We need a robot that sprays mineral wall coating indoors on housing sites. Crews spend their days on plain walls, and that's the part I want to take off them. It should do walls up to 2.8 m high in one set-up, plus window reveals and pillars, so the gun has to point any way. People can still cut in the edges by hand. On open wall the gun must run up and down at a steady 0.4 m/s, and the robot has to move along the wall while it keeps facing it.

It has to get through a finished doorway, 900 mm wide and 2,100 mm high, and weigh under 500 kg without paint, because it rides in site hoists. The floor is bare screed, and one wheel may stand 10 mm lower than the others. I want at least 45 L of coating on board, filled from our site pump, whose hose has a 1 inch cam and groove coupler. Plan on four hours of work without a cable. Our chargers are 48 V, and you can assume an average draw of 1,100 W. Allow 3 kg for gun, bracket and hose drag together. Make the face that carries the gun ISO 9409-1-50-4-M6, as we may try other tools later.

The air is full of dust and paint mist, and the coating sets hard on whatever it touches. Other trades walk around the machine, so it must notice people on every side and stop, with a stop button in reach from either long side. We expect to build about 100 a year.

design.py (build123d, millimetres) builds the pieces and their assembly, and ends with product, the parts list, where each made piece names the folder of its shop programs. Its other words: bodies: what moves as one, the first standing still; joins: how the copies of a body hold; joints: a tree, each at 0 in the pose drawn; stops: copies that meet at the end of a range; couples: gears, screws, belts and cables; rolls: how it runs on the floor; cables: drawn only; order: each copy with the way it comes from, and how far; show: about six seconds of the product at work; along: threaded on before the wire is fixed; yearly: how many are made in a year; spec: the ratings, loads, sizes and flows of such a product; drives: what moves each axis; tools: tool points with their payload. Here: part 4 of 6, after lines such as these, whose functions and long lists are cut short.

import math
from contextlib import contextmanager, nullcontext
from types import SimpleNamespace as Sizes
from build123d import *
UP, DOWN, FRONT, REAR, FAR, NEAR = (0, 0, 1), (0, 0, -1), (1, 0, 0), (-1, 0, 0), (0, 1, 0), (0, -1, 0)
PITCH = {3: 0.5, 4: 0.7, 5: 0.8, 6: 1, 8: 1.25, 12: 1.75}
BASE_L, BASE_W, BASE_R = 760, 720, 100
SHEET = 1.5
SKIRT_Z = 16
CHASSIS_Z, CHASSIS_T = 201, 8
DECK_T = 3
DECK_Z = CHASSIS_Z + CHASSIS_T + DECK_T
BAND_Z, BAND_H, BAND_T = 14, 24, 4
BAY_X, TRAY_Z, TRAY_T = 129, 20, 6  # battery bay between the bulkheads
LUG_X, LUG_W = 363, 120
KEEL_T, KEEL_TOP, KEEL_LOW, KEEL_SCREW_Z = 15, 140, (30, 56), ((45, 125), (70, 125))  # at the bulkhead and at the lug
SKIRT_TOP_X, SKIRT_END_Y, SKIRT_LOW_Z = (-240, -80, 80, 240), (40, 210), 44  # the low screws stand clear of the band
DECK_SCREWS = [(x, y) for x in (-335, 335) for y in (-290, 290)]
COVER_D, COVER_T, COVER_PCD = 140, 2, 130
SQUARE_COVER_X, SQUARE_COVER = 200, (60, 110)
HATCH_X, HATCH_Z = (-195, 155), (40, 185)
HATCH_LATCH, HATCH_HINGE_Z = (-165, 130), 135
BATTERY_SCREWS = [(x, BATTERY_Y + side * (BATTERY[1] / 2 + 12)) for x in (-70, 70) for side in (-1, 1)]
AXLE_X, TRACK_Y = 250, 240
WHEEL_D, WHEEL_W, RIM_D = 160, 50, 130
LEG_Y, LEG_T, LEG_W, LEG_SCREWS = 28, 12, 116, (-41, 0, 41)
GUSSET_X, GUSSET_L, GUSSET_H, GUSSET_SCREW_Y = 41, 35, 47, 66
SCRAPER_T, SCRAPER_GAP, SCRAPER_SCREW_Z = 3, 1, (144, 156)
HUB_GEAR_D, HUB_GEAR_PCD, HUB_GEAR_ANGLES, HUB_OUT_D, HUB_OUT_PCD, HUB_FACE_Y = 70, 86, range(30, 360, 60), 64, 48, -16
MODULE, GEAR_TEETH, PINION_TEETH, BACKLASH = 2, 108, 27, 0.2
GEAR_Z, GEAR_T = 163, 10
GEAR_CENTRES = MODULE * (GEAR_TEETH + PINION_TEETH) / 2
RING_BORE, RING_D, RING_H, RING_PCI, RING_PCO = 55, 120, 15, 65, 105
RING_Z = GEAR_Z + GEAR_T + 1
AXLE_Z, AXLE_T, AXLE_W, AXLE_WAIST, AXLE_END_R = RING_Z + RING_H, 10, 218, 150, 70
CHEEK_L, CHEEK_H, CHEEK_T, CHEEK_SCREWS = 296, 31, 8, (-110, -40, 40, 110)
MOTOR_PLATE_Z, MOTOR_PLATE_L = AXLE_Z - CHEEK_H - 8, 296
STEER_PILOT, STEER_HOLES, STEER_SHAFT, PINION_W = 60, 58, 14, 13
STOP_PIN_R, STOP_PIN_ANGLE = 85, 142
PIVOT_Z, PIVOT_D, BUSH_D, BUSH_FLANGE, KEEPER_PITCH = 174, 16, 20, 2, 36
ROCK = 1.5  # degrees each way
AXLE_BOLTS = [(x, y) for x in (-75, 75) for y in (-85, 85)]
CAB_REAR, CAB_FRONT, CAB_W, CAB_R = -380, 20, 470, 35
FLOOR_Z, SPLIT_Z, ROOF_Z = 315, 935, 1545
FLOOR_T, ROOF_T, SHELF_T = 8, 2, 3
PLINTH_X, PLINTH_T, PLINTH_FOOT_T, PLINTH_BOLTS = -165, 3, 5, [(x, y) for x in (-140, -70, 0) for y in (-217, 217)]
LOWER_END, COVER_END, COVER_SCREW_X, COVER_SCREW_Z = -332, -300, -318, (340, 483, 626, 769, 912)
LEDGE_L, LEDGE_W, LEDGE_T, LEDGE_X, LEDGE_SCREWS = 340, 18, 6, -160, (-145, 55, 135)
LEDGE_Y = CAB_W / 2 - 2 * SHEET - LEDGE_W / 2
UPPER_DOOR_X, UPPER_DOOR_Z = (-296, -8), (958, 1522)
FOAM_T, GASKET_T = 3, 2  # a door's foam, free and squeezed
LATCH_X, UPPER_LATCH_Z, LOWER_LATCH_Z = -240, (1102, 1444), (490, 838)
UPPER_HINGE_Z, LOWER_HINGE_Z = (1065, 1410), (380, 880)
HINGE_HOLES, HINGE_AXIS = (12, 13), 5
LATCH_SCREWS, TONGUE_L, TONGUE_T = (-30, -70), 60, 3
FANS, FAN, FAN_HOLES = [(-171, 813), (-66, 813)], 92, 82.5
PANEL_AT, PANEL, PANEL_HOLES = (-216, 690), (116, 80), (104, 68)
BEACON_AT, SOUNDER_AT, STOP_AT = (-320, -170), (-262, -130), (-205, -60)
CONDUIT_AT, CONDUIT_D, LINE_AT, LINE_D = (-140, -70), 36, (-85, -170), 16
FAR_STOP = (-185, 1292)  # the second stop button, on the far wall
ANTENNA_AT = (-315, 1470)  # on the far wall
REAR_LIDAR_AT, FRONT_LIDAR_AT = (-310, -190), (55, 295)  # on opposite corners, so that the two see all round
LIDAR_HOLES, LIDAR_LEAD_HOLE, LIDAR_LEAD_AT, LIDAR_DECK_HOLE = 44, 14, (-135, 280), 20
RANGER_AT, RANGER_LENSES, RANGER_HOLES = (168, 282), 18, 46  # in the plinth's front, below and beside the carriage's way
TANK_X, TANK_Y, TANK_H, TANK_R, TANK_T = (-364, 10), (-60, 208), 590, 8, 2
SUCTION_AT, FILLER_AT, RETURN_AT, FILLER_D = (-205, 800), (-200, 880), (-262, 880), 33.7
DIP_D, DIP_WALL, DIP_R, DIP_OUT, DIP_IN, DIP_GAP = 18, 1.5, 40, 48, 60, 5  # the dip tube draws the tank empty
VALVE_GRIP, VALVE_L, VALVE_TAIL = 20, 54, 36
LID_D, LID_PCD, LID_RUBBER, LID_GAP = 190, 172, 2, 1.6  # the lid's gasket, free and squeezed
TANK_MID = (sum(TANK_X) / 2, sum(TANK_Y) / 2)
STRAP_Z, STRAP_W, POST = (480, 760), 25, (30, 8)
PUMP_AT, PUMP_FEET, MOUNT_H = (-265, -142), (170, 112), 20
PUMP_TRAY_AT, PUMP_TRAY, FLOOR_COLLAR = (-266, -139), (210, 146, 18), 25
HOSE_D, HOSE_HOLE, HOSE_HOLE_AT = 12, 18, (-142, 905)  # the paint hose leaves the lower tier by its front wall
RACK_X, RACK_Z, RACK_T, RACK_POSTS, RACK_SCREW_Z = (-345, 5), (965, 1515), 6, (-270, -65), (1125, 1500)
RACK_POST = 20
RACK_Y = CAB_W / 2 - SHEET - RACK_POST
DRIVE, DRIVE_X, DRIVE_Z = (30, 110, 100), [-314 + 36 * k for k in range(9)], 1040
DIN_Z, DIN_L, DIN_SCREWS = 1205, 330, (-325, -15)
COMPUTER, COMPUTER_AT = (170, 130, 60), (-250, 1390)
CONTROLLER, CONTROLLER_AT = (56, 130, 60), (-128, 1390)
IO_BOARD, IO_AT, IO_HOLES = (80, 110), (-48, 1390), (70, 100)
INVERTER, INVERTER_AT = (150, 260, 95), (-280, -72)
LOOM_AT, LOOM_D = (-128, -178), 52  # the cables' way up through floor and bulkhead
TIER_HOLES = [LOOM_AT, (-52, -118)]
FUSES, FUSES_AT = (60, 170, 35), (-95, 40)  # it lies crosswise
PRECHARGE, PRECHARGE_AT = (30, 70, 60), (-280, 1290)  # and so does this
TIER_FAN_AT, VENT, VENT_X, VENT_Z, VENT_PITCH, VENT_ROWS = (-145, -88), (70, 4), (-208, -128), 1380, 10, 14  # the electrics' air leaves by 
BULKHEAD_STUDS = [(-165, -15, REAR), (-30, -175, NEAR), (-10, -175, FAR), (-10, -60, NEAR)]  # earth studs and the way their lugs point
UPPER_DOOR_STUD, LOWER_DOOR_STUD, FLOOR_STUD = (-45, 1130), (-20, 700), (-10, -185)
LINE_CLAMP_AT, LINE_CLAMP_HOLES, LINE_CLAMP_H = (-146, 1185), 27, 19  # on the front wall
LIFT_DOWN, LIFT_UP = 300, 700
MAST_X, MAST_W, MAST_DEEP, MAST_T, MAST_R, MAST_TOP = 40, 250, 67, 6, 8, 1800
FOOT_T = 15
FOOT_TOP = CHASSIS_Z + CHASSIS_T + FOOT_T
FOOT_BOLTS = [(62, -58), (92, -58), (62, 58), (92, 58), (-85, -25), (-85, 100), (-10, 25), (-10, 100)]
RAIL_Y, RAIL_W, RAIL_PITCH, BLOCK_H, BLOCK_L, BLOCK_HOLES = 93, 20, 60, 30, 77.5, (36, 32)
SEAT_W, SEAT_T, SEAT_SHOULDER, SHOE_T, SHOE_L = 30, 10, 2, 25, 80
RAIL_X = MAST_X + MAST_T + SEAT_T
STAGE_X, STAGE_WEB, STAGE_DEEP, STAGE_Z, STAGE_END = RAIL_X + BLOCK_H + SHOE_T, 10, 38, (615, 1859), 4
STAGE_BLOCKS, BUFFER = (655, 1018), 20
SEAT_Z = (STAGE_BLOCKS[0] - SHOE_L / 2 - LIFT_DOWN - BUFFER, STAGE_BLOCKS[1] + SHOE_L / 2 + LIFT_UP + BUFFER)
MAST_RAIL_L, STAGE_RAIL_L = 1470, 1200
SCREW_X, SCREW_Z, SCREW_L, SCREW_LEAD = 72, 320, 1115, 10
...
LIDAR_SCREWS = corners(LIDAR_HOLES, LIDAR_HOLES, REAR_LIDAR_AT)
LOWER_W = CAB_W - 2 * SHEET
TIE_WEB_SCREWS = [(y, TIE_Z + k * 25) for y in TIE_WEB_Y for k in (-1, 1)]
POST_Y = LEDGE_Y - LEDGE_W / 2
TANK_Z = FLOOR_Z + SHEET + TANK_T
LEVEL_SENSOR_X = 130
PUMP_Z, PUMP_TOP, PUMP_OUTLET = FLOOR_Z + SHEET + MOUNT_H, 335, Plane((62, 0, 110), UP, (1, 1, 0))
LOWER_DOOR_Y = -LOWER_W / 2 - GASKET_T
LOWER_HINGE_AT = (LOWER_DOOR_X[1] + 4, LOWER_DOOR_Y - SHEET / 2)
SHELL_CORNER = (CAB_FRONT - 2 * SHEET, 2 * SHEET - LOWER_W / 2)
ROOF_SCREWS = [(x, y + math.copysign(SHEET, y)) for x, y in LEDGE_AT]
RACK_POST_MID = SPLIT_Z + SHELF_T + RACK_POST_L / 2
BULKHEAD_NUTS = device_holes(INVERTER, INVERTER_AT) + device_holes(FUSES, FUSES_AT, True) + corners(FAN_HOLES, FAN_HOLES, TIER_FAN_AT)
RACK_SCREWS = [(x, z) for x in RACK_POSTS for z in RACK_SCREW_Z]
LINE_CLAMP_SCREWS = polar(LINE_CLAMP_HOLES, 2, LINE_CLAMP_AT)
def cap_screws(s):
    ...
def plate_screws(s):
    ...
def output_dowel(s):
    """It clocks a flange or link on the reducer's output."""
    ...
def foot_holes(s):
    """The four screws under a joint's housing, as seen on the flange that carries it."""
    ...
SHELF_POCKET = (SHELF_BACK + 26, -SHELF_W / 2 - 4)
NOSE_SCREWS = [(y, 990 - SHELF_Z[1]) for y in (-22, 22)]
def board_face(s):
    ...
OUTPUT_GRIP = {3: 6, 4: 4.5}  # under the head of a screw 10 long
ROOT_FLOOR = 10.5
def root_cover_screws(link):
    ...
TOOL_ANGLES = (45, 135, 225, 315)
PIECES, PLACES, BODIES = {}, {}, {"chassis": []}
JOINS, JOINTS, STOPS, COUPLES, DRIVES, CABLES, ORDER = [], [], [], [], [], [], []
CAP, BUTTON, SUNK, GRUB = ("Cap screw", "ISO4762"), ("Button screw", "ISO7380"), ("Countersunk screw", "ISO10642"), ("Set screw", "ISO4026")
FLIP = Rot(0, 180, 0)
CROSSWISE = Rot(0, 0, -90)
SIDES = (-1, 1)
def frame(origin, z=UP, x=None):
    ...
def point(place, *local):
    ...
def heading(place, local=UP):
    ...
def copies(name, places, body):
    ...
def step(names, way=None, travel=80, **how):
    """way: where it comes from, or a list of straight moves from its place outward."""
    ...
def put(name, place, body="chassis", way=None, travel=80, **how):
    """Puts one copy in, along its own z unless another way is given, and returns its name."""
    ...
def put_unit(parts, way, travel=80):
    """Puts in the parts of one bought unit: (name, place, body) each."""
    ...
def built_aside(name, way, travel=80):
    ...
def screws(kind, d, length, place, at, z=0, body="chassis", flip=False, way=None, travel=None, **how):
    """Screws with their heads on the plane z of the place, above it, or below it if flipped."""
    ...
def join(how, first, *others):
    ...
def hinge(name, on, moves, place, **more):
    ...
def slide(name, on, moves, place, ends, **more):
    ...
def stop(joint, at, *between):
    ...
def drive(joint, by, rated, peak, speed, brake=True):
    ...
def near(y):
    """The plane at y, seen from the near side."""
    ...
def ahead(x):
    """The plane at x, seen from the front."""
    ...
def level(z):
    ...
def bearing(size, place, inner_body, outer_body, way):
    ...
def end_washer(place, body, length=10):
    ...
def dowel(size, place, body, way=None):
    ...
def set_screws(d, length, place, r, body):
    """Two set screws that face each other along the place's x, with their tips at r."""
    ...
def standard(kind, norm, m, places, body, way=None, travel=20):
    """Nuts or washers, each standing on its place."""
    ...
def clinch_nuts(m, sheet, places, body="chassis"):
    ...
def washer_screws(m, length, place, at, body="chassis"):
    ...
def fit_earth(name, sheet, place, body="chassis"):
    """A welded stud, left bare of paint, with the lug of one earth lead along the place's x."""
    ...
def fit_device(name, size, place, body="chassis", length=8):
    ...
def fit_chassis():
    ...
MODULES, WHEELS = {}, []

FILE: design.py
def fit_wheel_module(name, place, axle):
    """The place has the steering axis as z, and y outboard."""
    fork, wheel = f"{name} fork", f"{name} wheel"
    outboard, inboard = heading(place, FAR), heading(place, NEAR)
    hub_at = lambda y, z, x=FRONT: place * frame((0, y, WHEEL_D / 2), z, x)
    servo, hub = hub_at(LEG_Y + LEG_T, FAR, REAR), hub_at(HUB_FACE_Y, NEAR)
    with built_aside(f"{name} module", DOWN, 60):
        leg = put("Wheel leg", hub_at(LEG_Y + LEG_T, NEAR), fork)
        join("weld", leg, *[put("Leg gusset", place * frame((side * GUSSET_X - LEG_T / 2, LEG_Y + LEG_T, GEAR_Z), FRONT), fork, outboard) for side in SIDES])
        motor = put_unit([("Travel servo", servo, fork), ("Travel output", hub_at(HUB_FACE_Y, FAR), wheel)], outboard)
        screws(CAP, 5, 16, servo, polar(HUB_GEAR_PCD, HUB_GEAR_ANGLES), 6, fork)
        with built_aside(wheel, inboard):
            rim = put("Wheel hub", hub, wheel)
            tyre = put("Tyre", hub_at(0, NEAR), wheel)
            join("glue", rim, tyre)
        screws(CAP, 6, 16, hub, polar(HUB_OUT_PCD, 6), HUB_FACE_Y + WHEEL_W / 2, wheel)
        for side in SIDES:
            blade = place * ahead(side * (LEG_W + SCRAPER_T) / 2 - SCRAPER_T / 2)
            put("Tyre scraper", blade, fork, heading(place, (side, 0, 0)))
            screws(BUTTON, 4, 10, blade, [(LEG_MID, z) for z in SCRAPER_SCREW_Z], SCRAPER_T * (side > 0), fork, side < 0)
        gear = put("Steering gear", place * level(GEAR_Z), fork)
        for at, deep, length in FORK_SCREWS:
            screws(CAP, 6, length, place, at, GEAR_Z + GEAR_T - deep, fork)
        join("press", gear, put("Stop pin", place * Pos(0, STOP_PIN_R, GEAR_Z), fork))
        put_unit([("Slewing ring inner", place * level(RING_Z), fork), ("Slewing ring outer", place * level(RING_Z), axle)], UP)
        screws(CAP, 5, 16, place, polar(RING_PCI, RING_ANGLES), RING_Z + 9, fork)
    screws(SUNK, 5, 20, place, polar(RING_PCO, RING_ANGLES), AXLE_Z + AXLE_T, axle)
    hinge(f"{name} steer", axle, fork, place * level(RING_Z + RING_H / 2), range=[-135, 135])
    hinge(f"{name} drive", fork, wheel, frame(point(place, 0, 0, WHEEL_D / 2), FAR))
    drive(f"{name} drive", motor, 20, 60, 360)
    WHEELS.append([f"{name} drive", tyre])
    MODULES[name] = Sizes(place=place, axle=axle, fork=fork, gear=gear)


def fit_steering_servo(name):
    module, body = MODULES[name], f"{name} pinion"
    servo = module.place * Pos(0, -GEAR_CENTRES, MOTOR_PLATE_Z)
    shaft = module.place * Pos(0, -GEAR_CENTRES, GEAR_Z - 1) * Rot(0, 0, -90)
    motor = put_unit([("Steering servo", servo, module.axle), ("Steering output", shaft, body)], DOWN)
    screws(CAP, 5, 16, servo, corners(STEER_HOLES, STEER_HOLES), -8, module.axle, True)
    put("Pinion key", shaft, body, heading(shaft, FRONT), 20)
    pinion = put("Steering pinion", shaft, body)
    end_washer(shaft * level(PINION_W), body)
    hinge(body, module.axle, body, shaft)
    COUPLES.append({"follows": body, "drive": f"{name} steer", "ratio": -GEAR_TEETH / PINION_TEETH, "between": [pinion, module.gear]})
    drive(f"{name} steer", motor, 30, 90, 90, False)


def fit_axle(end, x, body):
    """An axle with its two wheel modules; it slides in under the chassis from the side."""
    place, names = Pos(x, 0, 0), {-1: f"{end} right", 1: f"{end} left"}
    with built_aside(f"{end} axle", NEAR, BASE_W + 40):
        plate = put("Axle plate", place * level(AXLE_Z), body)
        for side in SIDES:
            cheek = put("Axle cheek", place * frame((side * CHEEK_X - CHEEK_T / 2, 0, AXLE_Z - CHEEK_H), FRONT), body, DOWN)
            join("weld", plate, cheek)
            if body == "rocker":
                join("press", cheek, put("Pivot bush", place * frame((side * AXLE_W / 2, 0, PIVOT_Z), (side, 0, 0)), body))
            for u, v in polar(2 * STOP_PIN_R, (side * 90 - STOP_PIN_ANGLE, side * 90 + STOP_PIN_ANGLE), (0, side * TRACK_Y)):
                join("press", plate, put("Stop pin", place * Pos(u, v, AXLE_Z + AXLE_T - 20), body, DOWN))
        for side, name in names.items():
            fit_wheel_module(name, place * Pos(0, side * TRACK_Y, 0) * Rot(0, 0, 90 - 90 * side), body)
        with built_aside(f"{end} steering", DOWN, 170):
            put("Steering motor plate", place * level(MOTOR_PLATE_Z), body)
            for name in names.values():
                fit_steering_servo(name)
        screws(CAP, 5, 16, place, [(side * CHEEK_X, y) for side in SIDES for y in CHEEK_SCREWS], MOTOR_PLATE_Z, body, True)


def fit_running_gear():
    fit_axle("front", AXLE_X, "rocker")
    put("Keel", near(KEEL_T / 2), way=DOWN, travel=160)
    screws(BUTTON, 8, 20, ahead(BAY_X), [(0, z) for z in KEEL_SCREW_Z[0]], flip=True)
    screws(BUTTON, 8, 20, ahead(LUG_X + CHASSIS_T), [(0, z) for z in KEEL_SCREW_Z[1]])
    for side in SIDES:
        put("Shim pack", frame((AXLE_X + side * (AXLE_W / 2 + BUSH_FLANGE), 0, PIVOT_Z), (side, 0, 0)), way=NEAR, travel=BASE_W / 2 + 20)
    pivot = frame((BAY_X + CHASSIS_T, 0, PIVOT_Z), FRONT)
    put("Rocker pin", pivot, travel=260)
    keeper = frame((LUG_X + CHASSIS_T, 0, PIVOT_Z), FRONT)
    put("Pin keeper", keeper)
    screws(BUTTON, 4, 10, keeper, polar(KEEPER_PITCH, 2), 3)
    hinge("rocker", "chassis", "rocker", frame((AXLE_X, 0, PIVOT_Z), FRONT), range=[-ROCK, ROCK], holds_by="load")
    fit_axle("rear", -AXLE_X, "chassis")
    for side in SIDES:
        put("Axle shim", Pos(-AXLE_X, side * AXLE_BOLTS[-1][1], AXLE_Z + AXLE_T), way=(0, side, 0), travel=320)
    screws(SUNK, 8, 20, level(CHASSIS_Z + CHASSIS_T), REAR_BOLTS)


def fit_latch(name, place, door):
    """A quarter-turn latch; the place lies on the door's outer face."""
    handle = put_unit([("Latch body", place, door), ("Latch handle", place, name)], heading(place))
    screws(BUTTON, 4, 6, place, [(0, y) for y in LATCH_SCREWS], -SHEET, door, True)
    hinge(name, door, name, place, range=[0, 90], holds_by=handle)
    return {name: 90}


def fit_tongue(name, place):
    tongue = place * level(-LATCH_GRIP - TONGUE_T)
    put("Latch tongue", tongue, name, heading(place, DOWN))
    end_washer(tongue * FLIP, name, 8)


def fit_surface_hinge(place, door):
    put_unit([("Hinge frame leaf", place, "chassis"), ("Hinge door leaf", place, door)], NEAR)
    screws(BUTTON, 3, 12, place, hinge_holes(0, 0, 1), 4)
    screws(BUTTON, 3, 8, place, hinge_holes(0, 0, -1), 4, door)


def hinge_nuts(edge_x, y, heights, side):
    return [frame((u, y, v), FAR) for z in heights for u, v in hinge_holes(edge_x + 1, z, side)]

def fit_overlay_door(piece, wall_y, edge_x, latches, hinge_heights, shift, stud=None):
    """A gasketed door on surface hinges; it is hooked in by its latches, from the front."""
    door, outer, opened = piece.lower(), wall_y - GASKET_T - SHEET, {}
    with built_aside(door, [(shift, 0, 0), (0, -250, 0)]):
        leaf = put(piece, near(wall_y - GASKET_T), door)
        clinch_nuts(3, leaf, hinge_nuts(edge_x, wall_y - GASKET_T, hinge_heights, -1), door)
        if stud:
            fit_earth(door, leaf, frame((stud[0], wall_y - GASKET_T, stud[1]), FAR, DOWN), door)
        join("glue", leaf, put(f"{piece} gasket", near(wall_y - GASKET_T + FOAM_T), door, FAR))
        for k, (x, z) in enumerate(latches):
            latch = f"{door} latch {k + 1}", frame((x, outer, z), NEAR)
            opened |= fit_latch(*latch, door)
            fit_tongue(*latch)
    for z in hinge_heights:
        fit_surface_hinge(frame((edge_x + 1, outer, z), NEAR), door)
    hinge(door, "chassis", door, Pos(edge_x + 1, outer - HINGE_AXIS, hinge_heights[0]), range=[0, 110], after=opened)


def fit_base():
    put("Battery", level(TRAY_Z + TRAY_T), way=NEAR, travel=BASE_W + 20)
    screws(BUTTON, 6, 10, level(TRAY_Z + TRAY_T), BATTERY_SCREWS, 4)
    for side, name in ((-1, "Near skirt"), (1, "Far skirt")):
        turn, out = Rot(0, 0, 90 + 90 * side), (0, side, 0)
        half = lambda grow, z: turn * Pos(0, -BASE_W / 2 - grow, z) * Rot(0, 0, 90)
        with built_aside(name.lower(), out, 400) if side < 0 else nullcontext():
            skirt = put(name, half(0, SKIRT_Z), way=out, travel=400)
            if side < 0:
                clinch_nuts(3, skirt, hinge_nuts(HATCH_X[1], SHEET - BASE_W / 2, [HATCH_HINGE_Z], 1))
                fit_overlay_door("Hatch", -BASE_W / 2, HATCH_X[1], [HATCH_LATCH], [HATCH_HINGE_Z], 42)
        screws(BUTTON, 4, 8, turn * near(-BASE_W / 2), [(x, SKIRT_SCREW_Z) for x in SKIRT_TOP_X])
        for end in SIDES:
            for m, length, z in ((4, 8, SKIRT_SCREW_Z), (3, 6, SKIRT_LOW_Z)):
                screws(BUTTON, m, length, Rot(0, 0, 90 - 90 * end) * ahead(BASE_L / 2), [(end * side * y, z) for y in SKIRT_END_Y])
        join("glue", skirt, put("Bumper band", half(BAND_T, BAND_Z), in_place="wound"), put("Safety edge", turn, in_place="wound"))
    with built_aside("deck", UP):
        put("Deck", level(DECK_Z - DECK_T))
        put("Lidar", Pos(*FRONT_LIDAR_AT, DECK_Z) * FLIP, way=UP)
        screws(BUTTON, 4, 10, level(DECK_Z - DECK_T), corners(LIDAR_HOLES, LIDAR_HOLES, FRONT_LIDAR_AT), flip=True)
    screws(BUTTON, 8, 12, level(DECK_Z), DECK_SCREWS)
    for side in SIDES:
        put("Round cover", Pos(AXLE_X, side * TRACK_Y, DECK_Z))
    put("Square cover", Pos(SQUARE_COVER_X, 0, DECK_Z))
    screws(BUTTON, 3, 6, level(DECK_Z + COVER_T), COVER_SCREWS + SQUARE_COVER_SCREWS)


# ---------------------------------------------------------------- mast
def fit_rails(name, x, z, length, heights, on, moves):
    """Two rails with two blocks each. A block is pushed along to uncover the screws under it."""
    blocks = []
    for side in SIDES:
        along = lambda z: frame((x, side * RAIL_Y, z), FRONT, UP)
        rail, *pair = put_unit([(name, along(z), on)] + [(f"{name} block", along(h), moves) for h in heights], FRONT)
        covered = [u for u in rail_holes(length) if any(abs(z + u - h) < BLOCK_L / 2 + 6 for h in heights)]
        screws(CAP, 5, 16, along(z), [(u, 0) for u in rail_holes(length) if u not in covered], 9, on)
        screws(CAP, 5, 16, along(z), [(u, 0) for u in covered], 9, on, aside={block: [0, 0, 220] for block in pair})
        blocks.append(pair)
    return blocks


def fit_buffer(place, body):
    """The place lies on the face that carries the buffer."""
    return put("Rubber buffer", place, body, FRONT)


def pulley_place(centre, along_belt):
    """Turns a pulley so that its first groove takes the belt's tooth at that length."""
    x, y = on_belt(along_belt, 0)
    return Pos(*centre, PULLEY_Z) * Rot(0, 0, DRIVE_ANGLE + math.degrees(math.atan2(y, x if centre == LIFT_MOTOR_AT else x - DRIVE_CENTRES)))


def fit_lift_drive():
    axis, wheel = Pos(SCREW_X, 0, SCREW_Z), pulley_place((SCREW_X, 0), 222.5)
    keyed = wheel * level(SCREW_Z - PULLEY_Z)
    with built_aside("screw set", FRONT):
        screw, nut = put_unit([("Ball screw", keyed, "screw"), ("Ball nut", Pos(SCREW_X, 0, NUT_Z), "stage")], UP)
        put("Nut bracket", Pos(SCREW_X, 0, NUT_Z), "stage", travel=850)
        screws(CAP, 6, 25, Pos(SCREW_X, 0, NUT_Z), polar(NUT_PCD, NUT_ANGLES), -12, "stage", True)
        put("Bearing cap", axis, way=DOWN, travel=100)
        for z in (-12, -24):
            bearing("7004", axis * level(z), "screw", "chassis", DOWN)
        put("Screw support", axis, way=DOWN, travel=100)
        screws(CAP, 4, 12, axis, CAP_SCREWS, 5)
        put("Bearing spacer", axis * level(-38), "screw", DOWN)
        put("Lock nut", axis * level(-48), "screw", DOWN)
        put("Screw key", keyed * key_seat(SCREW_KEY).location, "screw", travel=20)
        large = put("Screw pulley", wheel, "screw", DOWN)
        set_screws(4, 6, wheel * level(24), 8.5, "screw")
        with built_aside("top bearing", UP):
            put("Top support", Pos(SCREW_X, 0, TOP_SUPPORT_Z))
            join("press", screw, bearing("6004", axis * level(SCREW_L), "screw", "chassis", UP)[0])
        put("Screw key", keyed * key_seat(BRAKE_KEY).location, "screw", [heading(keyed, (0, -4, 0)), (0, 0, 40)])
        put_unit([("Screw brake body", Pos(SCREW_X, 0, SCREW_BRAKE_Z), "chassis"), ("Screw brake rotor", keyed, "screw")], UP)
        screws(CAP, 3, 35, Pos(SCREW_X, 0, SCREW_BRAKE_Z), SCREW_BRAKE_HOLES, SCREW_BRAKE[1] - 7)
        put("Sensor magnet", axis * level(SCREW_BRAKE_HUB[1]), "screw")
        sensor = Pos(SCREW_X, 0, SCREW_BRAKE_Z + SCREW_BRAKE[1])
        put("Screw sensor", sensor)
        screws(CAP, 3, 10, sensor, polar(SCREW_SENSOR_PCD, 2), 4)
    screws(CAP, 6, 16, ahead(MAST_X), [(y, SCREW_Z + z) for y, z in SUPPORT_SCREWS] + TOP_SUPPORT_SCREWS, flip=True)
    motor_at = Pos(*LIFT_MOTOR_AT, LIFT_MOTOR_Z) * Rot(0, 0, DRIVE_ANGLE)
    put("Lift motor stand", motor_at * level(FOOT_TOP - LIFT_MOTOR_Z))
    with built_aside("lift motor", UP):
        wheel = pulley_place(LIFT_MOTOR_AT, 5 * DRIVE_BELT_TEETH - 2.5)
        keyed = wheel * level(LIFT_MOTOR_Z - PULLEY_Z)
        motor = put_unit([("Lift servo", motor_at, "chassis"), ("Lift servo shaft", keyed, "lift motor")], UP)
        put("Motor key", keyed * key_seat(MOTOR_KEY).location, "lift motor", travel=20)
        small = put("Motor pulley", wheel, "lift motor", DOWN)
        set_screws(4, 6, wheel * level(24), 9.5, "lift motor")
    screws(CAP, 6, 20, motor_at, LIFT_MOTOR_HOLES, 8)
    belt = put("Drive belt", motor_at * level(PULLEY_Z + 2.5 - LIFT_MOTOR_Z), in_place="wound")
    washer_screws(8, 25, level(FOOT_TOP + STAND_EAR_T), STAND_SCREWS)
    put("Belt guard", level(FOOT_TOP), way=[(50, 0, 0), (0, 0, 10), (60, 0, 0)])
    screws(BUTTON, 4, 16, ahead(GUARD_X), [(y, FOOT_TOP + z) for y, z in GUARD_SCREWS])
    hinge("screw", "chassis", "screw", axis)
    hinge("lift motor", "chassis", "lift motor", motor_at)
    COUPLES.append({"follows": "screw", "drive": "lift", "ratio": -360 / SCREW_LEAD, "between": [screw, nut], "unit": True})
    COUPLES.append({"follows": "lift motor", "drive": "screw", "between": [small, large], "belt": belt})
    drive("lift", motor, 1500, 4500, 250)


def fit_strips(name, t, m, at, body):
    """A cover strip on each side of the mast."""
    for side in SIDES:
        strip = near(side * (MAST_W + t) / 2 + t / 2)
        put(name, strip, body, (0, side, 0))
        screws(BUTTON, m, 6 if t < 2 else 8, strip, at, t * (side < 0), body, side > 0)


def fit_mast():
    buffers = {}
    with built_aside("upright", UP):
        foot, upright = put("Mast foot", level(FOOT_TOP - FOOT_T)), put("Upright", Pos(MAST_X, 0, FOOT_TOP))
        join("weld", upright, foot)
        for side in SIDES:
            seat = put("Rail seat", frame((WEB_X, side * RAIL_Y, middle(SEAT_Z)), FRONT, UP))
            tabs = [put("Buffer tab", Pos(WEB_X, side * RAIL_Y, z), way=FRONT) for z in (SEAT_Z[0] - SEAT_T, SEAT_Z[1])]
            join("weld", upright, seat, *tabs)
    screws(CAP, 12, 35, level(FOOT_TOP), FOOT_BOLTS)
    fit_lift_drive()
    fit_rails("Mast rail", RAIL_X, middle(SEAT_Z), MAST_RAIL_L, STAGE_BLOCKS, "chassis", "stage")
    for side in SIDES:
        for end, z in enumerate(SEAT_Z):
            seat = frame((BUFFER_X, side * RAIL_Y, z), DOWN if end else UP)
            buffers[end] = fit_buffer(seat, "chassis")
            screws(BUTTON, 6, 16, seat, ORIGIN, -SEAT_T, flip=True)
        anchor = frame((WEB_X, side * BELT_Y, ANCHOR_Z), FRONT)
        put("Belt anchor", anchor)
    screws(CAP, 6, 16, ahead(MAST_X), ANCHOR_SCREWS, flip=True)
    put("Switch grommet", frame((WEB_X, SWITCH_LEAD_AT[0], FOOT_TOP + SWITCH_LEAD_AT[1]), FRONT), travel=20)
    for z in SWITCH_Z:
        put("Limit switch", frame((WEB_X, SWITCH_Y, z), FRONT))
    screws(CAP, 4, 16, ahead(WEB_X), SWITCH_SCREWS, 12)
    put("Conduit clamp", frame((WEB_X, 0, CONDUIT_CLAMP_Z), FRONT))
    screws(CAP, 6, 45, ahead(WEB_X), CONDUIT_CLAMP_SCREWS, CONDUIT_CLAMP[2] - 8)
    flange = near(-MAST_W / 2)
    put("Tilt sensor", flange * Pos(*TILT_AT))
    screws(CAP, 4, 20, flange, TILT_SCREWS, 14)
    put("Chain bracket", flange)
    screws(CAP, 4, 8, flange, CHAIN_END_SCREWS, CHAIN_END_T - 4.5)
    for name, heights in zip(("Lower mast strip", "Upper mast strip"), MAST_STRIP_SCREW_Z):
        fit_strips(name, SHEET, 4, [(MAST_STRIP_SCREW_X, z) for z in heights], "chassis")
    return buffers


def fit_stage(mast_buffers):
    shoes = [[put("Stage shoe", frame((RAIL_X + BLOCK_H, side * RAIL_Y, z), FRONT, UP), "stage") for z in STAGE_BLOCKS] for side in SIDES]
    with built_aside("stage", FRONT, 120):
        put("Stage", frame((STAGE_X, 0, STAGE_MID), FRONT, UP), "stage")
        for end, z in zip(("lower", "upper"), IDLER_Z):
            with built_aside(f"{end} idlers", REAR):
                put("Idler axle", frame((IDLER_X, 0, z), FAR), "stage")
                for side in SIDES:
                    body, place = f"{end} {'left' if side > 0 else 'right'} idler", frame((IDLER_X, side * BELT_Y, z), (0, side, 0))
                    with built_aside(body, heading(place)):
                        idler = put("Idler", place, body)
                        for u in (-8, 0):
                            join("glue", idler, bearing("6001", place * level(u), "stage", body, heading(place))[1])
                    end_washer(place * level(8), "stage")
                    hinge(body, "stage", body, frame(point(place), FAR))
            washer_screws(6, 20, ahead(STAGE_X + STAGE_WEB), [(y, z) for y in IDLER_SCREWS], "stage")
        fit_strips("Stage strip", STAGE_STRIP_T, 3, STAGE_STRIP_SCREWS, "stage")
    screws(CAP, 5, 35, ahead(STAGE_X + STAGE_WEB - 5.5), block_screws(STAGE_BLOCKS), body="stage")
    screws(CAP, 6, 20, ahead(STAGE_X + STAGE_WEB), [(y, NUT_Z + z) for y, z in NUT_BRACKET_SCREWS], body="stage")
    blocks = fit_rails("Stage rail", STAGE_X + STAGE_WEB, STAGE_MID, STAGE_RAIL_L, CARRIAGE_BLOCKS, "stage", "carriage")
    slide("lift", "chassis", "stage", Pos(RAIL_X, 0, STAGE_BLOCKS[0]), [-LIFT_DOWN, LIFT_UP])
    slide("carriage", "stage", "carriage", Pos(CARRIAGE_X, 0, CARRIAGE_BLOCKS[0]), [-LIFT_DOWN, LIFT_UP])
    COUPLES.append({"follows": "carriage", "drive": "lift", "ratio": 1, "cable": True})  # it is the two lifting belts that pull it
    for end, (z, at) in enumerate(zip(STAGE_Z, (-LIFT_DOWN, LIFT_UP))):
        out, inward = (UP, DOWN) if end else (DOWN, UP)
        with built_aside(f"stage end {end + 1}", FRONT):
            put("Stage end plate", Pos(STAGE_X, 0, z if end else z - STAGE_END), "stage")
            for side in SIDES:
                seat = frame((STAGE_BUFFER_X, side * RAIL_Y, z), inward)
                buffer = fit_buffer(seat, "stage")
                screws(BUTTON, 6, 10, seat, ORIGIN, -STAGE_END, "stage", True)
            if end:
                put("Roller arm", ahead(ROLLER_ARM_X), "stage", UP)
                screws(CAP, 5, 14, level(z), [(ROLLER_ARM_X + ROLLER_ARM_T / 2, y) for y in ROLLER_ARM_SCREWS], body="stage", flip=True)
        screws(CAP, 5, 12, frame((STAGE_X + STAGE_WEB / 2, 0, z), out), [(0, y) for y in END_SCREWS], STAGE_END, "stage")
        stop("lift", at, shoes[-1][end], mast_buffers[end])
        stop("carriage", at, blocks[-1][end], buffer)
    stud = frame((ROLLER_ARM_X, *ROLLER_AT), REAR)
    put_unit([("Chain roller stud", stud, "stage"), ("Chain roller", stud, "chain roller")], REAR, 30)
    hinge("chain roller", "stage", "chain roller", stud * level(middle(ROLLER_TRACK)))


def fit_reeving():
    """Each belt is an open length whose ends meet in the carriage's clamp, eight teeth of the upper and six of the lower."""
    for side, hand in ((-1, "right"), (1, "left")):
        y = side * BELT_Y
        belt = put("Lifting belt", frame((IDLER_X, y, IDLER_Z[0]), NEAR), "stage", in_place="wound")
        rear_run, front_run = IDLER_X - BELT_ROOT_R, IDLER_X + BELT_ROOT_R
        put("Anchor clamp plate", frame((rear_run + CLAMP_T, y, ANCHOR_Z), REAR), way=[(2, 0, 0), (0, 0, 90), (0, -y, 0), (-25, 0, 0), (0, y + 4 * side, 0), (0, 0, 420)])
        screws(CAP, 4, 16, ahead(rear_run + CLAMP_T), corners(*CLAMP_HOLES, (y, ANCHOR_Z)))
        put("Belt clamp block", frame((CARRIAGE_X, y, CARRIAGE_CLAMP_Z), REAR, NEAR), "carriage", [(0, 0, 200), (100, 0, 0)])
        put("Carriage clamp plate", frame((front_run - CLAMP_T, y, CARRIAGE_CLAMP_Z), FRONT), "carriage", [(-2, 0, 0), (0, 0, 200), (0, -y, 0), (100, 0, 0)])
        first = 1 if side < 0 else 2
        COUPLES.append({"follows": f"lower {hand} idler", "drive": f"upper {hand} idler", "between": [f"Idler-{first}", f"Idler-{first + 2}"], "belt": belt})
    screws(CAP, 4, 35, ahead(CARRIAGE_X + CARRIAGE_T - 8), CARRIAGE_CLAMP_SCREWS, body="carriage")


J1 = Pos(J1_X, 0, SHELF_Z[1])
SIDE_FACE = near(-CARRIAGE_W / 2 - SIDE_T)


def fit_carriage():
    with built_aside("carriage", FRONT):
        put("Carriage plate", ahead(CARRIAGE_X), "carriage")
        shelf = put("Arm shelf", J1, "carriage", FRONT)
        put("Shelf grommet", J1 * frame((SHELF_LEAD_X, -SHELF_W / 2, SHELF_LEAD_Z), NEAR), "carriage", travel=20)
        join("press", shelf, put("Cable seal", J1 * frame((SHELF_POCKET[1], 0, SHELF_LEAD_Z), REAR), "carriage", [(-20, 0, 0), (0, 0, -60)]))
        screws(CAP, 8, 30, ahead(CARRIAGE_X), SHELF_BOLTS, body="carriage", flip=True)
        camera = frame((J1_X + SHELF_W / 2 + 6, 0, SHELF_Z[1] + NOSE_SCREWS[0][1]), FRONT)
        put("Wall camera", camera, "carriage")
        screws(CAP, 4, 16, camera, [(y, 0) for y, z in NOSE_SCREWS], 10, "carriage")
    screws(CAP, 5, 14, ahead(CARRIAGE_X + CARRIAGE_T - 6), block_screws(CARRIAGE_BLOCKS), body="carriage")
    fit_reeving()
    return shelf


def fit_side_plate():
    with built_aside("side plate", NEAR):
        put("Side plate", near(-CARRIAGE_W / 2), "carriage")
        put("Chain post", SIDE_FACE, "carriage")
        screws(BUTTON, 6, 20, near(-CARRIAGE_W / 2), CHAIN_POST_SCREWS, body="carriage", flip=True)
    put("Chain bracket", SIDE_FACE * level(CHAIN_POST_L), "carriage")
    screws(CAP, 4, 10, SIDE_FACE * level(CHAIN_POST_L), CHAIN_END_SCREWS, CHAIN_END_T - 4.5, "carriage")
    screws(CAP, 6, 20, SIDE_FACE, SIDE_SCREWS, body="carriage")
    fit_device("Terminal block", TERMINALS, SIDE_FACE * Pos(*TERMINAL_AT), "carriage", 12)
    fit_device("Arm controller", ARM_BOX, SIDE_FACE * Pos(*ARM_BOX_AT), "carriage", 12)
    for name, at, seat, length in (("Pulsation damper", DAMPER_SCREWS, 6, 16), ("Gun driver", MANIFOLD_SCREWS, 24, 30), ("Side box", SIDE_BOX_SCREWS, 4, 12), ("Controller case", CASE_SCREWS, 4, 12), ("Damper hood", HOOD_SCREWS, 4, 12)):
        put(name, SIDE_FACE, "carriage", travel=120)
        screws(CAP, 4, length, SIDE_FACE, at, seat, "carriage")
    for size, ports in zip(("Large", "Small"), CASE_PORTS.values()):
        for x, deep in ports:
            put(f"{size} case grommet", frame(point(SIDE_FACE, x, CASE_Z[0], deep), DOWN), "carriage", travel=15)


# ---------------------------------------------------------------- arm
def output_of(place, s, turn):
    return place * level(s.face) * Rot(0, 0, turn)


def standing_on(flange, s):
    """The frame of a joint whose foot stands on z = 0 of the flange, with its axis along the flange's x."""
    return flange * frame((s.mid, 0, s.foot), FRONT, UP)


def tube_frame(root, link, x):
    return root * frame((x, 0, link.axis), FRONT, DOWN)


def arm_joint(name, s, place, turn, on, link, ends, speed):
    return Sizes(name=name, s=s, place=place, out=output_of(place, s, turn), on=on, link=link, ends=ends, speed=speed)


SWING = arm_joint("J1", SIZE_25, J1, 90, "carriage", "shoulder", [-150, 150], 140)
SHOULDER = arm_joint("J2", SIZE_25, standing_on(SWING.out * level(FLANGE_T), SIZE_25), 90 - UPPER_ANGLE, "shoulder", "upper arm", [-219, 21], 140)
UPPER_END = tube_frame(SHOULDER.out, UPPER_ROOT, UPPER_ARM - SIZE_20.foot)
ELBOW = arm_joint("J3", SIZE_20, standing_on(UPPER_END, SIZE_20), FORE_ANGLE - UPPER_ANGLE, "upper arm", "forearm", [-169, 131], 150)
FORE_END = tube_frame(ELBOW.out, FORE_ROOT, FOREARM - SIZE_14.foot)
PITCHER = arm_joint("J4", SIZE_14, standing_on(FORE_END, SIZE_14), FORE_ANGLE - 90, "forearm", "wrist 1", [-175, 175], 180)
YAWER = arm_joint("J5", SIZE_14, standing_on(PITCHER.out * level(FLANGE_T), SIZE_14), -90, "wrist 1", "wrist 2", [-175, 175], 180)
ROLLER = arm_joint("J6", SIZE_14, standing_on(YAWER.out * level(FLANGE_T), SIZE_14), 0, "wrist 2", "gun", [-175, 175], 180)
ARM = [SWING, SHOULDER, ELBOW, PITCHER, YAWER, ROLLER]
ADAPTER = ROLLER.out * level(TOOL_T)
GUN = ADAPTER * level(ADAPTER_T)


def fit_gearing(joint, housing):
    """Reducer and seal from the front; shaft, motor, bearing, brake and the motor's encoder ring from the rear."""
    s, place, on, spin = joint.s, joint.place, joint.on, f"{joint.name} rotor"
    named, front, rear = lambda piece: f"{piece} {s.size}", heading(place), heading(place, DOWN)
    case, output, shaft = put_unit([(named("Reducer housing"), place, on), (named("Reducer output"), joint.out * level(-s.face), joint.link), (named("Reducer input"), place, spin)], front)
    screws(CAP, s.m, 16, place, polar(s.pcd, s.n), s.ft, on)
    join("press", case, put(named("Lip seal"), place, on, travel=30))
    join("press", output, dowel(OUTPUT_DOWEL, joint.out * Pos(*output_dowel(s)[0], -OUTPUT_DOWEL[2]), joint.link))
    sleeve_shaft = put(named("Rotor shaft"), place, spin, rear)
    stack, coils, magnets = put_unit([(named("Stator"), place, on), (named("Windings"), place, on), (named("Rotor"), place, spin)], rear)
    join("glue", housing, stack)
    join("glue", sleeve_shaft, magnets)
    with built_aside(f"{joint.name} end plate", rear, 60):
        plate = put(named("End plate"), place, on)  # bedded in flange sealant
        join("glue", plate, put("Lead liner", place * Pos(LEAD_INSET - s.r, 0, s.plate), on, travel=20))
        join("glue", plate, bearing(REAR_BEARING[s.size], place * level(s.rear - 5), spin, on, front)[1])
    screws(CAP, 3, 16, place, plate_screws(s), s.plate, on, True, travel=70)
    hub = put_unit([(named("Brake body"), place, on), (named("Brake disc"), place, spin), (named("Brake hub"), place, spin)], rear, 60)[2]
    join("glue", sleeve_shaft, hub)
    put(named("Motor encoder ring"), place, spin, rear, 60)
    screws(CAP, 3, s.rotor_l, place, polar(s.in_pcd, 6), s.plate - BRAKE_H - 2.5, spin, True)
    hinge(joint.name, on, joint.link, place * level(s.face), range=joint.ends)
    hinge(spin, on, spin, place * level(s.stack_z))
    COUPLES.append({"follows": spin, "drive": joint.name, "ratio": -100, "between": [shaft, output], "unit": True})
    drive(joint.name, [stack, magnets], s.torque, s.peak, joint.speed)


REAR_BEARING = {14: "6805", 20: "6807", 25: "6808"}


def fit_foot_dowel(flange, face, s, body):
    join("press", flange, dowel(FOOT_DOWEL, face * Pos(0, s.off, -FOOT_DOWEL[2]), body))


def fit_housing(name, joint):
    s = joint.s
    housing = put(name, joint.place, joint.on, heading(joint.place, FRONT))  # bedded in flange sealant
    screws(CAP, s.foot_m, s.foot_l, joint.place * frame((FOOT_SEAT, 0, -s.mid), FRONT, UP), foot_holes(s), body=joint.on)
    return housing


def fit_cable_tube(joint, carrier):
    joint.tube = put(f"Cable tube {joint.s.size}", joint.place, joint.link, heading(joint.place, DOWN))
    join("glue", carrier, joint.tube)


def fit_rear(joint):
    """The output's encoder ring, the driver board, which centres itself on the cable tube, and the cap."""
    s, place, on, rear = joint.s, joint.place, joint.on, heading(joint.place, DOWN)
    board_z = board_face(s)
    join("glue", joint.tube, put("Output encoder ring", place * level(board_z + OUTPUT_RING_GAP), joint.link, rear, 50))
    step(copies("Board spacer", [place * Pos(x, y, board_z) for x, y in polar(BRAKE_PCD, 3)], on), rear, 50)
    with built_aside(f"{joint.name} board", rear, 50):
        board = put("Joint board", place * level(board_z) * FLIP, on)
        join("press", board, put("Tube bush", place * level(board_z) * FLIP, on, travel=20))
    screws(CAP, 3, 30, place, polar(BRAKE_PCD, 3), board_z - BOARD_T, on, True)
    with built_aside(f"{joint.name} cap", rear, 50):
        joint.cap = put(f"Joint cap {s.size}", place, on)
        put(f"Cap O-ring {s.size}", place * level(s.plate - 0.57), on)
    step(copies("Sealing washer", [place * Pos(x, y, s.plate - 5) for x, y in cap_screws(s)], on), rear, 50)
    screws(CAP, 3, 20, place, cap_screws(s), s.plate - 5, on, True, travel=70)


def fit_flange(name, joint):
    s = joint.s
    with built_aside(f"{joint.name} flange", heading(joint.place), 130):
        flange = put(name, joint.out, joint.link)
        fit_cable_tube(joint, flange)
        if joint is not ROLLER:
            fit_foot_dowel(flange, joint.out * level(FLANGE_T), s, joint.link)
    screws(CAP, s.out_m, 10, joint.out, polar(s.out_pcd, s.out_n), OUTPUT_GRIP[s.out_m], joint.link)
    fit_rear(joint)
    return flange


def fit_link(name, joint, link, end):
    """Root, tube and end flange, bonded, and clocked by two pins at each end."""
    body = joint.link
    root = put(f"{name} root", joint.out, body)
    tube = put(f"{name} tube", tube_frame(joint.out, link, link.socket), body)
    flange = put(f"{name} flange", end, body)
    join("glue", tube, root, flange)
    for socket, across in ((root, joint.out * Pos(link.reach - TUBE_PIN_IN, 0, link.axis) * Rot(0, 0, 90)), (flange, end * level(-FLANGE_T - TUBE_PIN_IN))):
        join("press", socket, *[dowel(TUBE_PIN, across * Rot(0, side * 90, 0) * level(link.tube / 2 + 6 - TUBE_PIN[1]), body) for side in SIDES])
    fit_foot_dowel(flange, end, link.next, body)
    fit_cable_tube(joint, root)
    return tube


def close_root(name, joint, link):
    s, top = joint.s, joint.out * level(link.axis + link.half)
    screws(CAP, s.out_m, 16, joint.out, polar(s.out_pcd, s.out_n), ROOT_FLOOR, joint.link)
    cover = put(f"{name} cover", top, joint.link)
    screws(BUTTON, 3, 8, top, root_cover_screws(link), 2, joint.link)
    return cover


def sleeve_places(origin, angle):
    """The near and the far half of a sleeve whose axis rises by that angle."""
    return [Pos(*origin) * Rot(0, -angle, 0) * Rot(90 * side, 0, 0) for side in (1, -1)]


def fit_strap(name, origin, angle, x, body, *halves):
    join("tie", put(name, Pos(*origin) * Rot(0, 90 - angle, 0) * level(x), body, in_place="wound"), *halves)


def fit_arm(shelf):
    upper_at, fore_at = point(SHOULDER.out, 0, 0, UPPER_ROOT.axis), point(ELBOW.out, 0, 0, FORE_ROOT.axis)
    upper, fore = sleeve_places(upper_at, UPPER_ANGLE), sleeve_places(fore_at, FORE_ANGLE)
    fit_gearing(SWING, shelf)
    fit_flange("Shoulder flange", SWING)
    fit_gearing(SHOULDER, fit_housing("Shoulder housing", SHOULDER))
    with built_aside("upper arm", FAR, 140):
        tube = fit_link("Upper arm", SHOULDER, UPPER_ROOT, UPPER_END)
        fit_gearing(ELBOW, fit_housing("Elbow housing", ELBOW))
    close_root("Upper arm", SHOULDER, UPPER_ROOT)
    fit_rear(SHOULDER)
    upper_near = put("Upper sleeve near", upper[0], "upper arm", travel=100)
    with built_aside("forearm", NEAR, 140):
        fit_link("Forearm", ELBOW, FORE_ROOT, FORE_END)
        fit_gearing(PITCHER, fit_housing("Wrist housing", PITCHER))
        fore_far = put("Fore sleeve far", fore[1], "forearm", travel=150)
    close_root("Forearm", ELBOW, FORE_ROOT)
    fit_rear(ELBOW)
    upper_far = put("Upper sleeve far", upper[1], "upper arm", travel=100)
    join("sew", upper_near, upper_far)
    join("glue", upper_far, ELBOW.cap)
    fit_strap("Arm cuff strap", upper_at, UPPER_ANGLE, UPPER_SLEEVE[0][0] + 4, "upper arm", upper_near, upper_far)
    fit_flange("Wrist flange", PITCHER)
    fore_near = put("Fore sleeve near", fore[0], "forearm", travel=100)
    join("sew", fore_near, fore_far)
    join("glue", fore_near, PITCHER.cap)
    for joint, flange in ((YAWER, "Wrist flange"), (ROLLER, "Tool flange")):
        fit_gearing(joint, fit_housing("Wrist housing", joint))
        carrier = fit_flange(flange, joint)
    join("press", carrier, put("Tool dowel", ADAPTER * Pos(TOOL_PCD / 2, 0, -7), "gun"))
    adapter = put("Gun adapter", ADAPTER, "gun")
    screws(CAP, 6, 12, ADAPTER, polar(TOOL_PCD, TOOL_ANGLES), ADAPTER_T - 7, "gun")
    put("Spray gun", GUN, "gun")
    screws(CAP, 5, 16, GUN, polar(GUN_PCD, GUN_ANGLES), 6, "gun", travel=GUN_TIP + GUARD_D)
    for joint in (YAWER, ROLLER):
        join("glue", joint.cap, put("Wrist sleeve", joint.place * frame((0, 0, 0), FRONT, UP), joint.on, travel=120))
    halves = [put(name, place, "gun", travel=100) for name, place in zip(("Gun sleeve near", "Gun sleeve far"), sleeve_places(point(ADAPTER), 0))]
    join("sew", *halves)
    join("glue", adapter, *halves)
    fit_strap("Gun cuff strap", point(ADAPTER), 0, GUN_SLEEVE[-2][0] + 6, "gun", *halves)


# ---------------------------------------------------------------- cabinet
def fit_plinth():
    floor_z = FLOOR_Z - FLOOR_T
    with built_aside("plinth", UP, 260):
        wall = put("Plinth wall", Pos(PLINTH_X, 0, DECK_Z))
        front = put("Plinth front", frame((CAB_FRONT - PLINTH_T, 0, DECK_Z), FRONT))
        feet = [put("Plinth foot", Pos(0, side * PLINTH_BOLTS[-1][1], DECK_Z), way=DOWN) for side in SIDES]
        floor = put("Cabinet floor", level(floor_z))
        join("weld", wall, front, floor, *feet)
        put("Floor grommet", Pos(*LOOM_AT, FLOOR_Z), travel=20)
        fit_earth("floor", floor, frame((*FLOOR_STUD, FLOOR_Z), UP, REAR))
        put("Lidar grommet", frame((PLINTH_X, *LIDAR_LEAD_AT), REAR), travel=20)
        put("Tilt grommet", frame((CAB_FRONT, *TILT_LEAD_AT), FRONT), travel=20)
        put("Wall rangefinder", frame((CAB_FRONT - PLINTH_T, *RANGER_AT), FRONT), way=[(-10, 0, 0), (0, 0, -100)])
        screws(BUTTON, 4, 10, ahead(CAB_FRONT), polar(RANGER_HOLES, 2, RANGER_AT))
        put("Lidar", Pos(*REAR_LIDAR_AT, floor_z), way=DOWN)
        screws(SUNK, 4, 16, level(FLOOR_Z), LIDAR_SCREWS)
        put("Pump tray", Pos(*PUMP_TRAY_AT, FLOOR_Z))
        step(copies("Rubber buffer", [Pos(x, y, FLOOR_Z + SHEET) for x, y in PUMP_MOUNTS], "chassis"), UP, 30)
        screws(BUTTON, 6, 16, level(floor_z), PUMP_MOUNTS, flip=True)
    screws(CAP, 8, 16, level(DECK_Z + PLINTH_FOOT_T), PLINTH_BOLTS)
    return floor


def screw_tier_down(length, z):
    for side in SIDES:
        screws(CAP, 6, length, level(z), [(x, y) for x, y in LEDGE_AT if y * side > 0], way=[(0, 0, 25), (0, -side * 40, 0), (0, 0, 650)])

def fit_lower_tier(floor):
    put("Mast tie", Pos(CAB_FRONT, 0, TIE_Z - TIE_H / 2), way=REAR, travel=120)
    for side in SIDES:
        screws(BUTTON, 6, 12, near(side * (MAST_W / 2 + TIE_T)), TIE_SCREWS, flip=side > 0)
    with built_aside("lower tier", UP, 700):
        shell = put("Lower shell", Pos(CAB_FRONT, 0, FLOOR_Z) * Rot(0, 0, 180))
        for side in SIDES:
            ledges = [put("Floor ledge", Pos(LEDGE_X, side * LEDGE_Y, FLOOR_Z), way=DOWN), put("Top ledge", Pos(LEDGE_X, side * LEDGE_Y, SPLIT_Z - LEDGE_T))]
            join("weld", shell, *ledges)
            clinch_nuts(4, shell, [frame((COVER_SCREW_X, side * (LOWER_W / 2 - SHEET), z), (0, -side, 0)) for z in COVER_SCREW_Z])
        post = put("Tank post", frame((TANK_MID[0], POST_Y + POST[1], FLOOR_Z + LEDGE_T), NEAR))
        join("weld", post, *ledges)
        join("glue", post, put("Tank pad", frame((TANK_MID[0], POST_Y, middle(STRAP_Z) - 200), NEAR)))
        for z in LOWER_HINGE_Z:
            join("weld", shell, put("Barrel hinge pin", frame((*LOWER_HINGE_AT, z), UP, Vector(SHELL_CORNER) - Vector(LOWER_HINGE_AT)), way=FRONT))
        put("Hose grommet", frame((CAB_FRONT, *HOSE_HOLE_AT), FRONT), travel=20)
    screw_tier_down(12, FLOOR_Z + LEDGE_T)
    screws(BUTTON, 6, 8, ahead(CAB_FRONT - SHEET), TIE_WEB_SCREWS, flip=True)
    fit_lower_door()
    with built_aside("tank in its tray", REAR, 420):  # it slides out backward for washing
        tray = put("Drip tray", Pos(*TANK_MID, FLOOR_Z))
        with built_aside("tank", UP, 40):
            bottom = put("Tank bottom", Pos(*TANK_MID, TANK_Z - TANK_T))
            walls = [put(name, Pos(TANK_MID[0], y, TANK_Z) * Rot(0, 0, turn)) for name, y, turn in (("Tank port wall", TANK_Y[0], 90), ("Tank back wall", TANK_Y[1], -90))]
            lid, port = Pos(*TANK_MID, TANK_Z + TANK_H + TANK_T), lambda at: frame((at[0], TANK_Y[0], at[1]), NEAR)
            dip = put("Dip tube", Pos(SUCTION_AT[0], TANK_Y[0], SUCTION_AT[1]), way=[(0, DIP_OUT + 10, 0), (0, 0, TANK_H + 20)])
            top = put("Tank top", lid * level(-TANK_T))
            filler = put_unit([(f"Filler {part}", port(FILLER_AT), "chassis") for part in ("adapter", "cap")], NEAR)[0]
            join("weld", walls[0], walls[1], bottom, top, filler, dip, put("Return nipple", port(RETURN_AT)))
            join("weld", walls[1], bottom, top)
            studs = [lid * Pos(*at) for at in polar(LID_PCD, 6)]
            join("weld", top, *[put("Lid stud", stud, travel=20) for stud in studs])
            mouth = port(SUCTION_AT) * level(DIP_OUT - VALVE_GRIP)
            valve = put_unit([("Suction valve", mouth, "chassis"), ("Valve handle", mouth, "suction valve")], NEAR)
            join("crimp", dip, valve[0])
            hinge("suction valve", "chassis", "suction valve", mouth * level(VALVE_L + 12), range=[0, 90], holds_by=valve)
            put("Level sensor", lid * Pos(LEVEL_SENSOR_X, 0, 0))
            put("Panel nut", lid * Pos(LEVEL_SENSOR_X, 0, -TANK_T - 6), way=[(0, 0, -40), (-LEVEL_SENSOR_X, 0, 0), (0, 0, 80)])
            put("Lid gasket", lid)
            put("Tank lid", lid * level(LID_GAP))
            standard("Stop nut", "ISO10511", 5, [stud * level(LID_GAP + TANK_T) for stud in studs], "chassis")
    join("rests", tray, floor)
    join("rests", bottom, tray)
    for z in STRAP_Z:
        join("tie", put("Tank strap", Pos(*TANK_MID, z), in_place="tied"), post, *walls)
    pump = Pos(*PUMP_AT, PUMP_Z)
    put("Pump", pump, way=REAR, travel=260)
    screws(CAP, 6, 10, pump, corners(*PUMP_FEET), 4)
    put("Rear cover", Pos(CAB_REAR, 0, FLOOR_Z), way=REAR, travel=100)
    for side in SIDES:
        screws(BUTTON, 4, 6, near(side * CAB_W / 2), [(COVER_SCREW_X, z) for z in COVER_SCREW_Z], flip=side > 0)


def fit_lower_door():
    """It is dropped onto its pins, and swings until it meets the mast."""
    door, inner, opened = "lower door", near(LOWER_DOOR_Y), {}
    latches = [(f"{door} latch {k + 1}", inner * Pos(LATCH_X, z, SHEET)) for k, z in enumerate(LOWER_LATCH_Z)]
    with built_aside(door, [(0, 0, 15), (0, -200, 0)]):
        leaf = put("Lower door", inner, door)
        join("weld", leaf, *[put("Barrel hinge socket", Pos(*LOWER_HINGE_AT, z), door, FRONT) for z in LOWER_HINGE_Z])
        clinch_nuts(3, leaf, [inner * Pos(*at) * FLIP for at in corners(*PANEL_HOLES, PANEL_AT)], door)
        fit_earth(door, leaf, frame(point(inner, *LOWER_DOOR_STUD), FAR, DOWN), door)
        join("glue", leaf, put("Lower door gasket", near(LOWER_DOOR_Y + FOAM_T), door, FAR))
        for at in FANS:
            put("Fan", inner * Pos(*at), door, FAR)
            put("Filter mat", inner * Pos(*at, SHEET), door)
            put("Fan grille", inner * Pos(*at, SHEET), door)
            screws(BUTTON, 4, 16, inner, corners(FAN_HOLES, FAN_HOLES, at), SHEET + 4.5, door)
            for x, z in corners(FAN_HOLES, FAN_HOLES, at):
                standard("Stop nut", "ISO10511", 4, [inner * Pos(x, z, -4) * FLIP], door, [(0, 8, 0), (0, 0, math.copysign(20, z - at[1])), (0, 40, 0)])
        put("Pump panel", inner * Pos(*PANEL_AT, SHEET), door)
        screws(BUTTON, 3, 8, inner, corners(*PANEL_HOLES, PANEL_AT), SHEET + 5, door)
        for latch in latches:
            opened |= fit_latch(*latch, door)
    for latch in latches:
        fit_tongue(*latch)
    hinge(door, "chassis", door, Pos(*LOWER_HINGE_AT, LOWER_HINGE_Z[0]), range=[0, 215], after=opened, lifts_off=True)


RACK = near(RACK_Y - RACK_T)
DIN_MODULES = [("Main fuse", -304), ("Contactor", -252), ("Contactor", -193), ("Converter", -132), ("Safety relay", -77), ("Network switch", -30)]


def fit_panel_part(name, place, panel):
    put(name, place)
    put("Panel nut", place * level(-panel - 6), way=heading(place, DOWN), travel=60)


def fit_stop_button(name, place, panel):
    unit = put_unit([("Stop button body", place, "chassis"), ("Stop button head", place, name)], heading(place))
    put("Panel nut", place * level(-panel - 6), way=heading(place, DOWN), travel=60)
    slide(name, "chassis", name, place, [-5, 0], holds_by=unit)


def fit_upper_tier():
    with built_aside("upper tier", UP):
        shell = put("Upper shell", Pos(CAB_REAR, 0, SPLIT_Z))
        clinch_nuts(3, shell, hinge_nuts(UPPER_DOOR_X[1], SHEET - CAB_W / 2, UPPER_HINGE_Z, 1))
        bulkhead = put("Tier bulkhead", level(SPLIT_Z), way=DOWN)
        join("weld", shell, bulkhead, *[put("Rack post", Pos(x, RACK_Y + RACK_POST / 2, RACK_POST_MID), travel=650) for x in RACK_POSTS])
        join("weld", shell, *[put("Top ledge", Pos(LEDGE_X, side * (LEDGE_Y + SHEET), ROOF_Z - ROOF_T - LEDGE_T)) for side in SIDES])
        front = put("Upper front", frame((CAB_FRONT - SHEET, 0, SPLIT_Z), FRONT))
        join("weld", shell, front)
        clinch_nuts(4, front, [frame((CAB_FRONT - SHEET, *at), REAR) for at in LINE_CLAMP_SCREWS])
        put("Line clamp", frame((CAB_FRONT, *LINE_CLAMP_AT), FRONT))
        screws(CAP, 4, 20, ahead(CAB_FRONT), LINE_CLAMP_SCREWS, LINE_CLAMP_H - 5)
        clinch_nuts(4, bulkhead, [Pos(*at, SPLIT_Z) * FLIP for at in BULKHEAD_NUTS])
        for k, (x, y, way) in enumerate(BULKHEAD_STUDS):
            fit_earth(k, bulkhead, frame((x, y, SPLIT_Z + SHELF_T), UP, way))
        fit_panel_part("Antenna", frame((ANTENNA_AT[0], CAB_W / 2, ANTENNA_AT[1]), FAR), SHEET)
        for at in TIER_HOLES:
            put("Tier grommet", Pos(*at, SPLIT_Z + SHELF_T), way=DOWN, travel=30)
    screw_tier_down(10, SPLIT_Z + SHELF_T)
    fit_device("Inverter", INVERTER, Pos(*INVERTER_AT, SPLIT_Z + SHELF_T))
    fit_device("Fuse block", FUSES, Pos(*FUSES_AT, SPLIT_Z + SHELF_T) * CROSSWISE)
    put("Fan", Pos(*TIER_FAN_AT, SPLIT_Z + SHELF_T) * FLIP, way=UP)
    for x, y in corners(FAN_HOLES, FAN_HOLES, TIER_FAN_AT):  # on the lower flange alone; the key passes through the upper one's hole
        screws(CAP, 4, 10, level(SPLIT_Z + SHELF_T), [(x, y)], 4, way=[(0, 0, 11), (math.copysign(10, x - TIER_FAN_AT[0]), 0, 0), (0, 0, 650)])
    with built_aside("electrics", UP, 620):
        put("Electrical plate", near(RACK_Y))
        for x in DRIVE_X:
            fit_device("Servo drive", DRIVE, RACK * Pos(x, DRIVE_Z))
        fit_device("Computer", COMPUTER, RACK * Pos(*COMPUTER_AT))
        fit_device("Motion controller", CONTROLLER, RACK * Pos(*CONTROLLER_AT))
        fit_device("Precharge unit", PRECHARGE, RACK * Pos(*PRECHARGE_AT) * CROSSWISE)
        rail = put("DIN rail", RACK * Pos(middle(DIN_SCREWS), DIN_Z))
        screws(BUTTON, 4, 6, RACK, [(x, DIN_Z) for x in DIN_SCREWS], 1)
        join("snap", rail, *[put(name, RACK * Pos(x, DIN_Z)) for name, x in DIN_MODULES])
        step(copies("Board spacer", [RACK * Pos(*at) for at in corners(*IO_HOLES, IO_AT)], "chassis"), NEAR, 20)
        put("IO board", RACK * Pos(*IO_AT, SPACER_H))
        screws(CAP, 3, 16, RACK, corners(*IO_HOLES, IO_AT), SPACER_H + BOARD_T)
    screws(CAP, 6, 16, RACK, RACK_SCREWS)
    fit_stop_button("far stop button", frame((FAR_STOP[0], CAB_W / 2, FAR_STOP[1]), FAR), SHEET)
    with built_aside("roof", UP):
        put("Roof", level(ROOF_Z - ROOF_T))
        fit_panel_part("Beacon", Pos(*BEACON_AT, ROOF_Z), ROOF_T)
        fit_panel_part("Sounder", Pos(*SOUNDER_AT, ROOF_Z), ROOF_T)
        fit_stop_button("roof stop button", Pos(*STOP_AT, ROOF_Z), ROOF_T)
        put("Conduit grommet", Pos(*CONDUIT_AT, ROOF_Z), travel=30)
        put("Line grommet", Pos(*LINE_AT, ROOF_Z), travel=30)
    screws(BUTTON, 6, 8, level(ROOF_Z), ROOF_SCREWS)
    fit_overlay_door("Upper door", -CAB_W / 2, UPPER_DOOR_X[1], [(LATCH_X, z) for z in UPPER_LATCH_Z], UPPER_HINGE_Z, 20, UPPER_DOOR_STUD)


fit_chassis()
fit_running_gear()
fit_base()
fit_stage(fit_mast())
fit_arm(fit_carriage())
fit_side_plate()
fit_lower_tier(fit_plinth())
fit_upper_tier()

# ================================================================ the pieces: what is made of what, and what is bought
TEAL, WHITE = "#26809b paint", "#e8e6dc paint"
S235, DC01, AL, INOX = "mild steel S235", "steel DC01", "aluminium 6061-T6", "stainless steel 304"


def made(material, finish, *names, **more):
    for name in names:
        PIECES[name] = {"folder": name.lower().replace(" ", "_"), "material": material, "finish": finish, **more}


def bought(what, material, finish, **parts):
    """parts: the name of each piece of the unit, with its grams, or its grams and tapped holes."""
    for name, given in parts.items():
        grams, *threads = given if isinstance(given, tuple) else (given,)
        PIECES[name.replace("_", " ")] = {"bought": what, "material": material, "finish": finish, "grams": grams, **({"threads": sum(threads, [])} if threads else {})}


def taps(d, z, at=ORIGIN, on=Plane.XY, pitch=None, male=False):
    return [{"male": male, "d": d, "pitch": pitch or PITCH[d], "from": point(on.location, x, y, z[0]), "to": point(on.location, x, y, z[1])} for x, y in at]


def sized(s, *names):
    return [f"{name} {s.size}" for name in names]


made(S235, "dark grey paint", "Chassis top", "Mast pad", "Bulkhead", "Battery tray", "Pivot lug", "Bumper tube", "Axle plate", "Axle cheek")
made(S235, "zinc steel", "Keel", "Steering motor plate", "Wheel leg", "Leg gusset", "Tyre scraper", "Pin keeper", "Latch tongue", "Bearing cap", "Stage end plate")
made(INOX, "stainless steel", "Axle shim", "Drip tray", "Pump tray", "Tank bottom", "Tank top", "Tank port wall", "Tank back wall", "Tank lid", "Dip tube", "Return nipple")
made(DC01, TEAL, "Near skirt", "Far skirt", "Hatch", "Round cover", "Square cover")
made(S235, TEAL, "Deck", "Mast foot", "Upright", "Rail seat", "Buffer tab", "Plinth wall", "Plinth front", "Plinth foot", "Cabinet floor")
made(DC01, WHITE, "Lower shell", "Rear cover", "Lower door", "Upper shell", "Upper front", "Upper door", "Roof", "Tier bulkhead", "Lower mast strip", "Upper mast strip")
made(S235, WHITE, "Floor ledge", "Top ledge", "Tank post", "Rack post", "Mast tie")
made("aluminium 5052-H32", "aluminium", "Electrical plate")
made("steel C45", "blackened steel", "Steering gear", "Steering pinion", "Idler axle", "Bearing spacer", "Screw support")
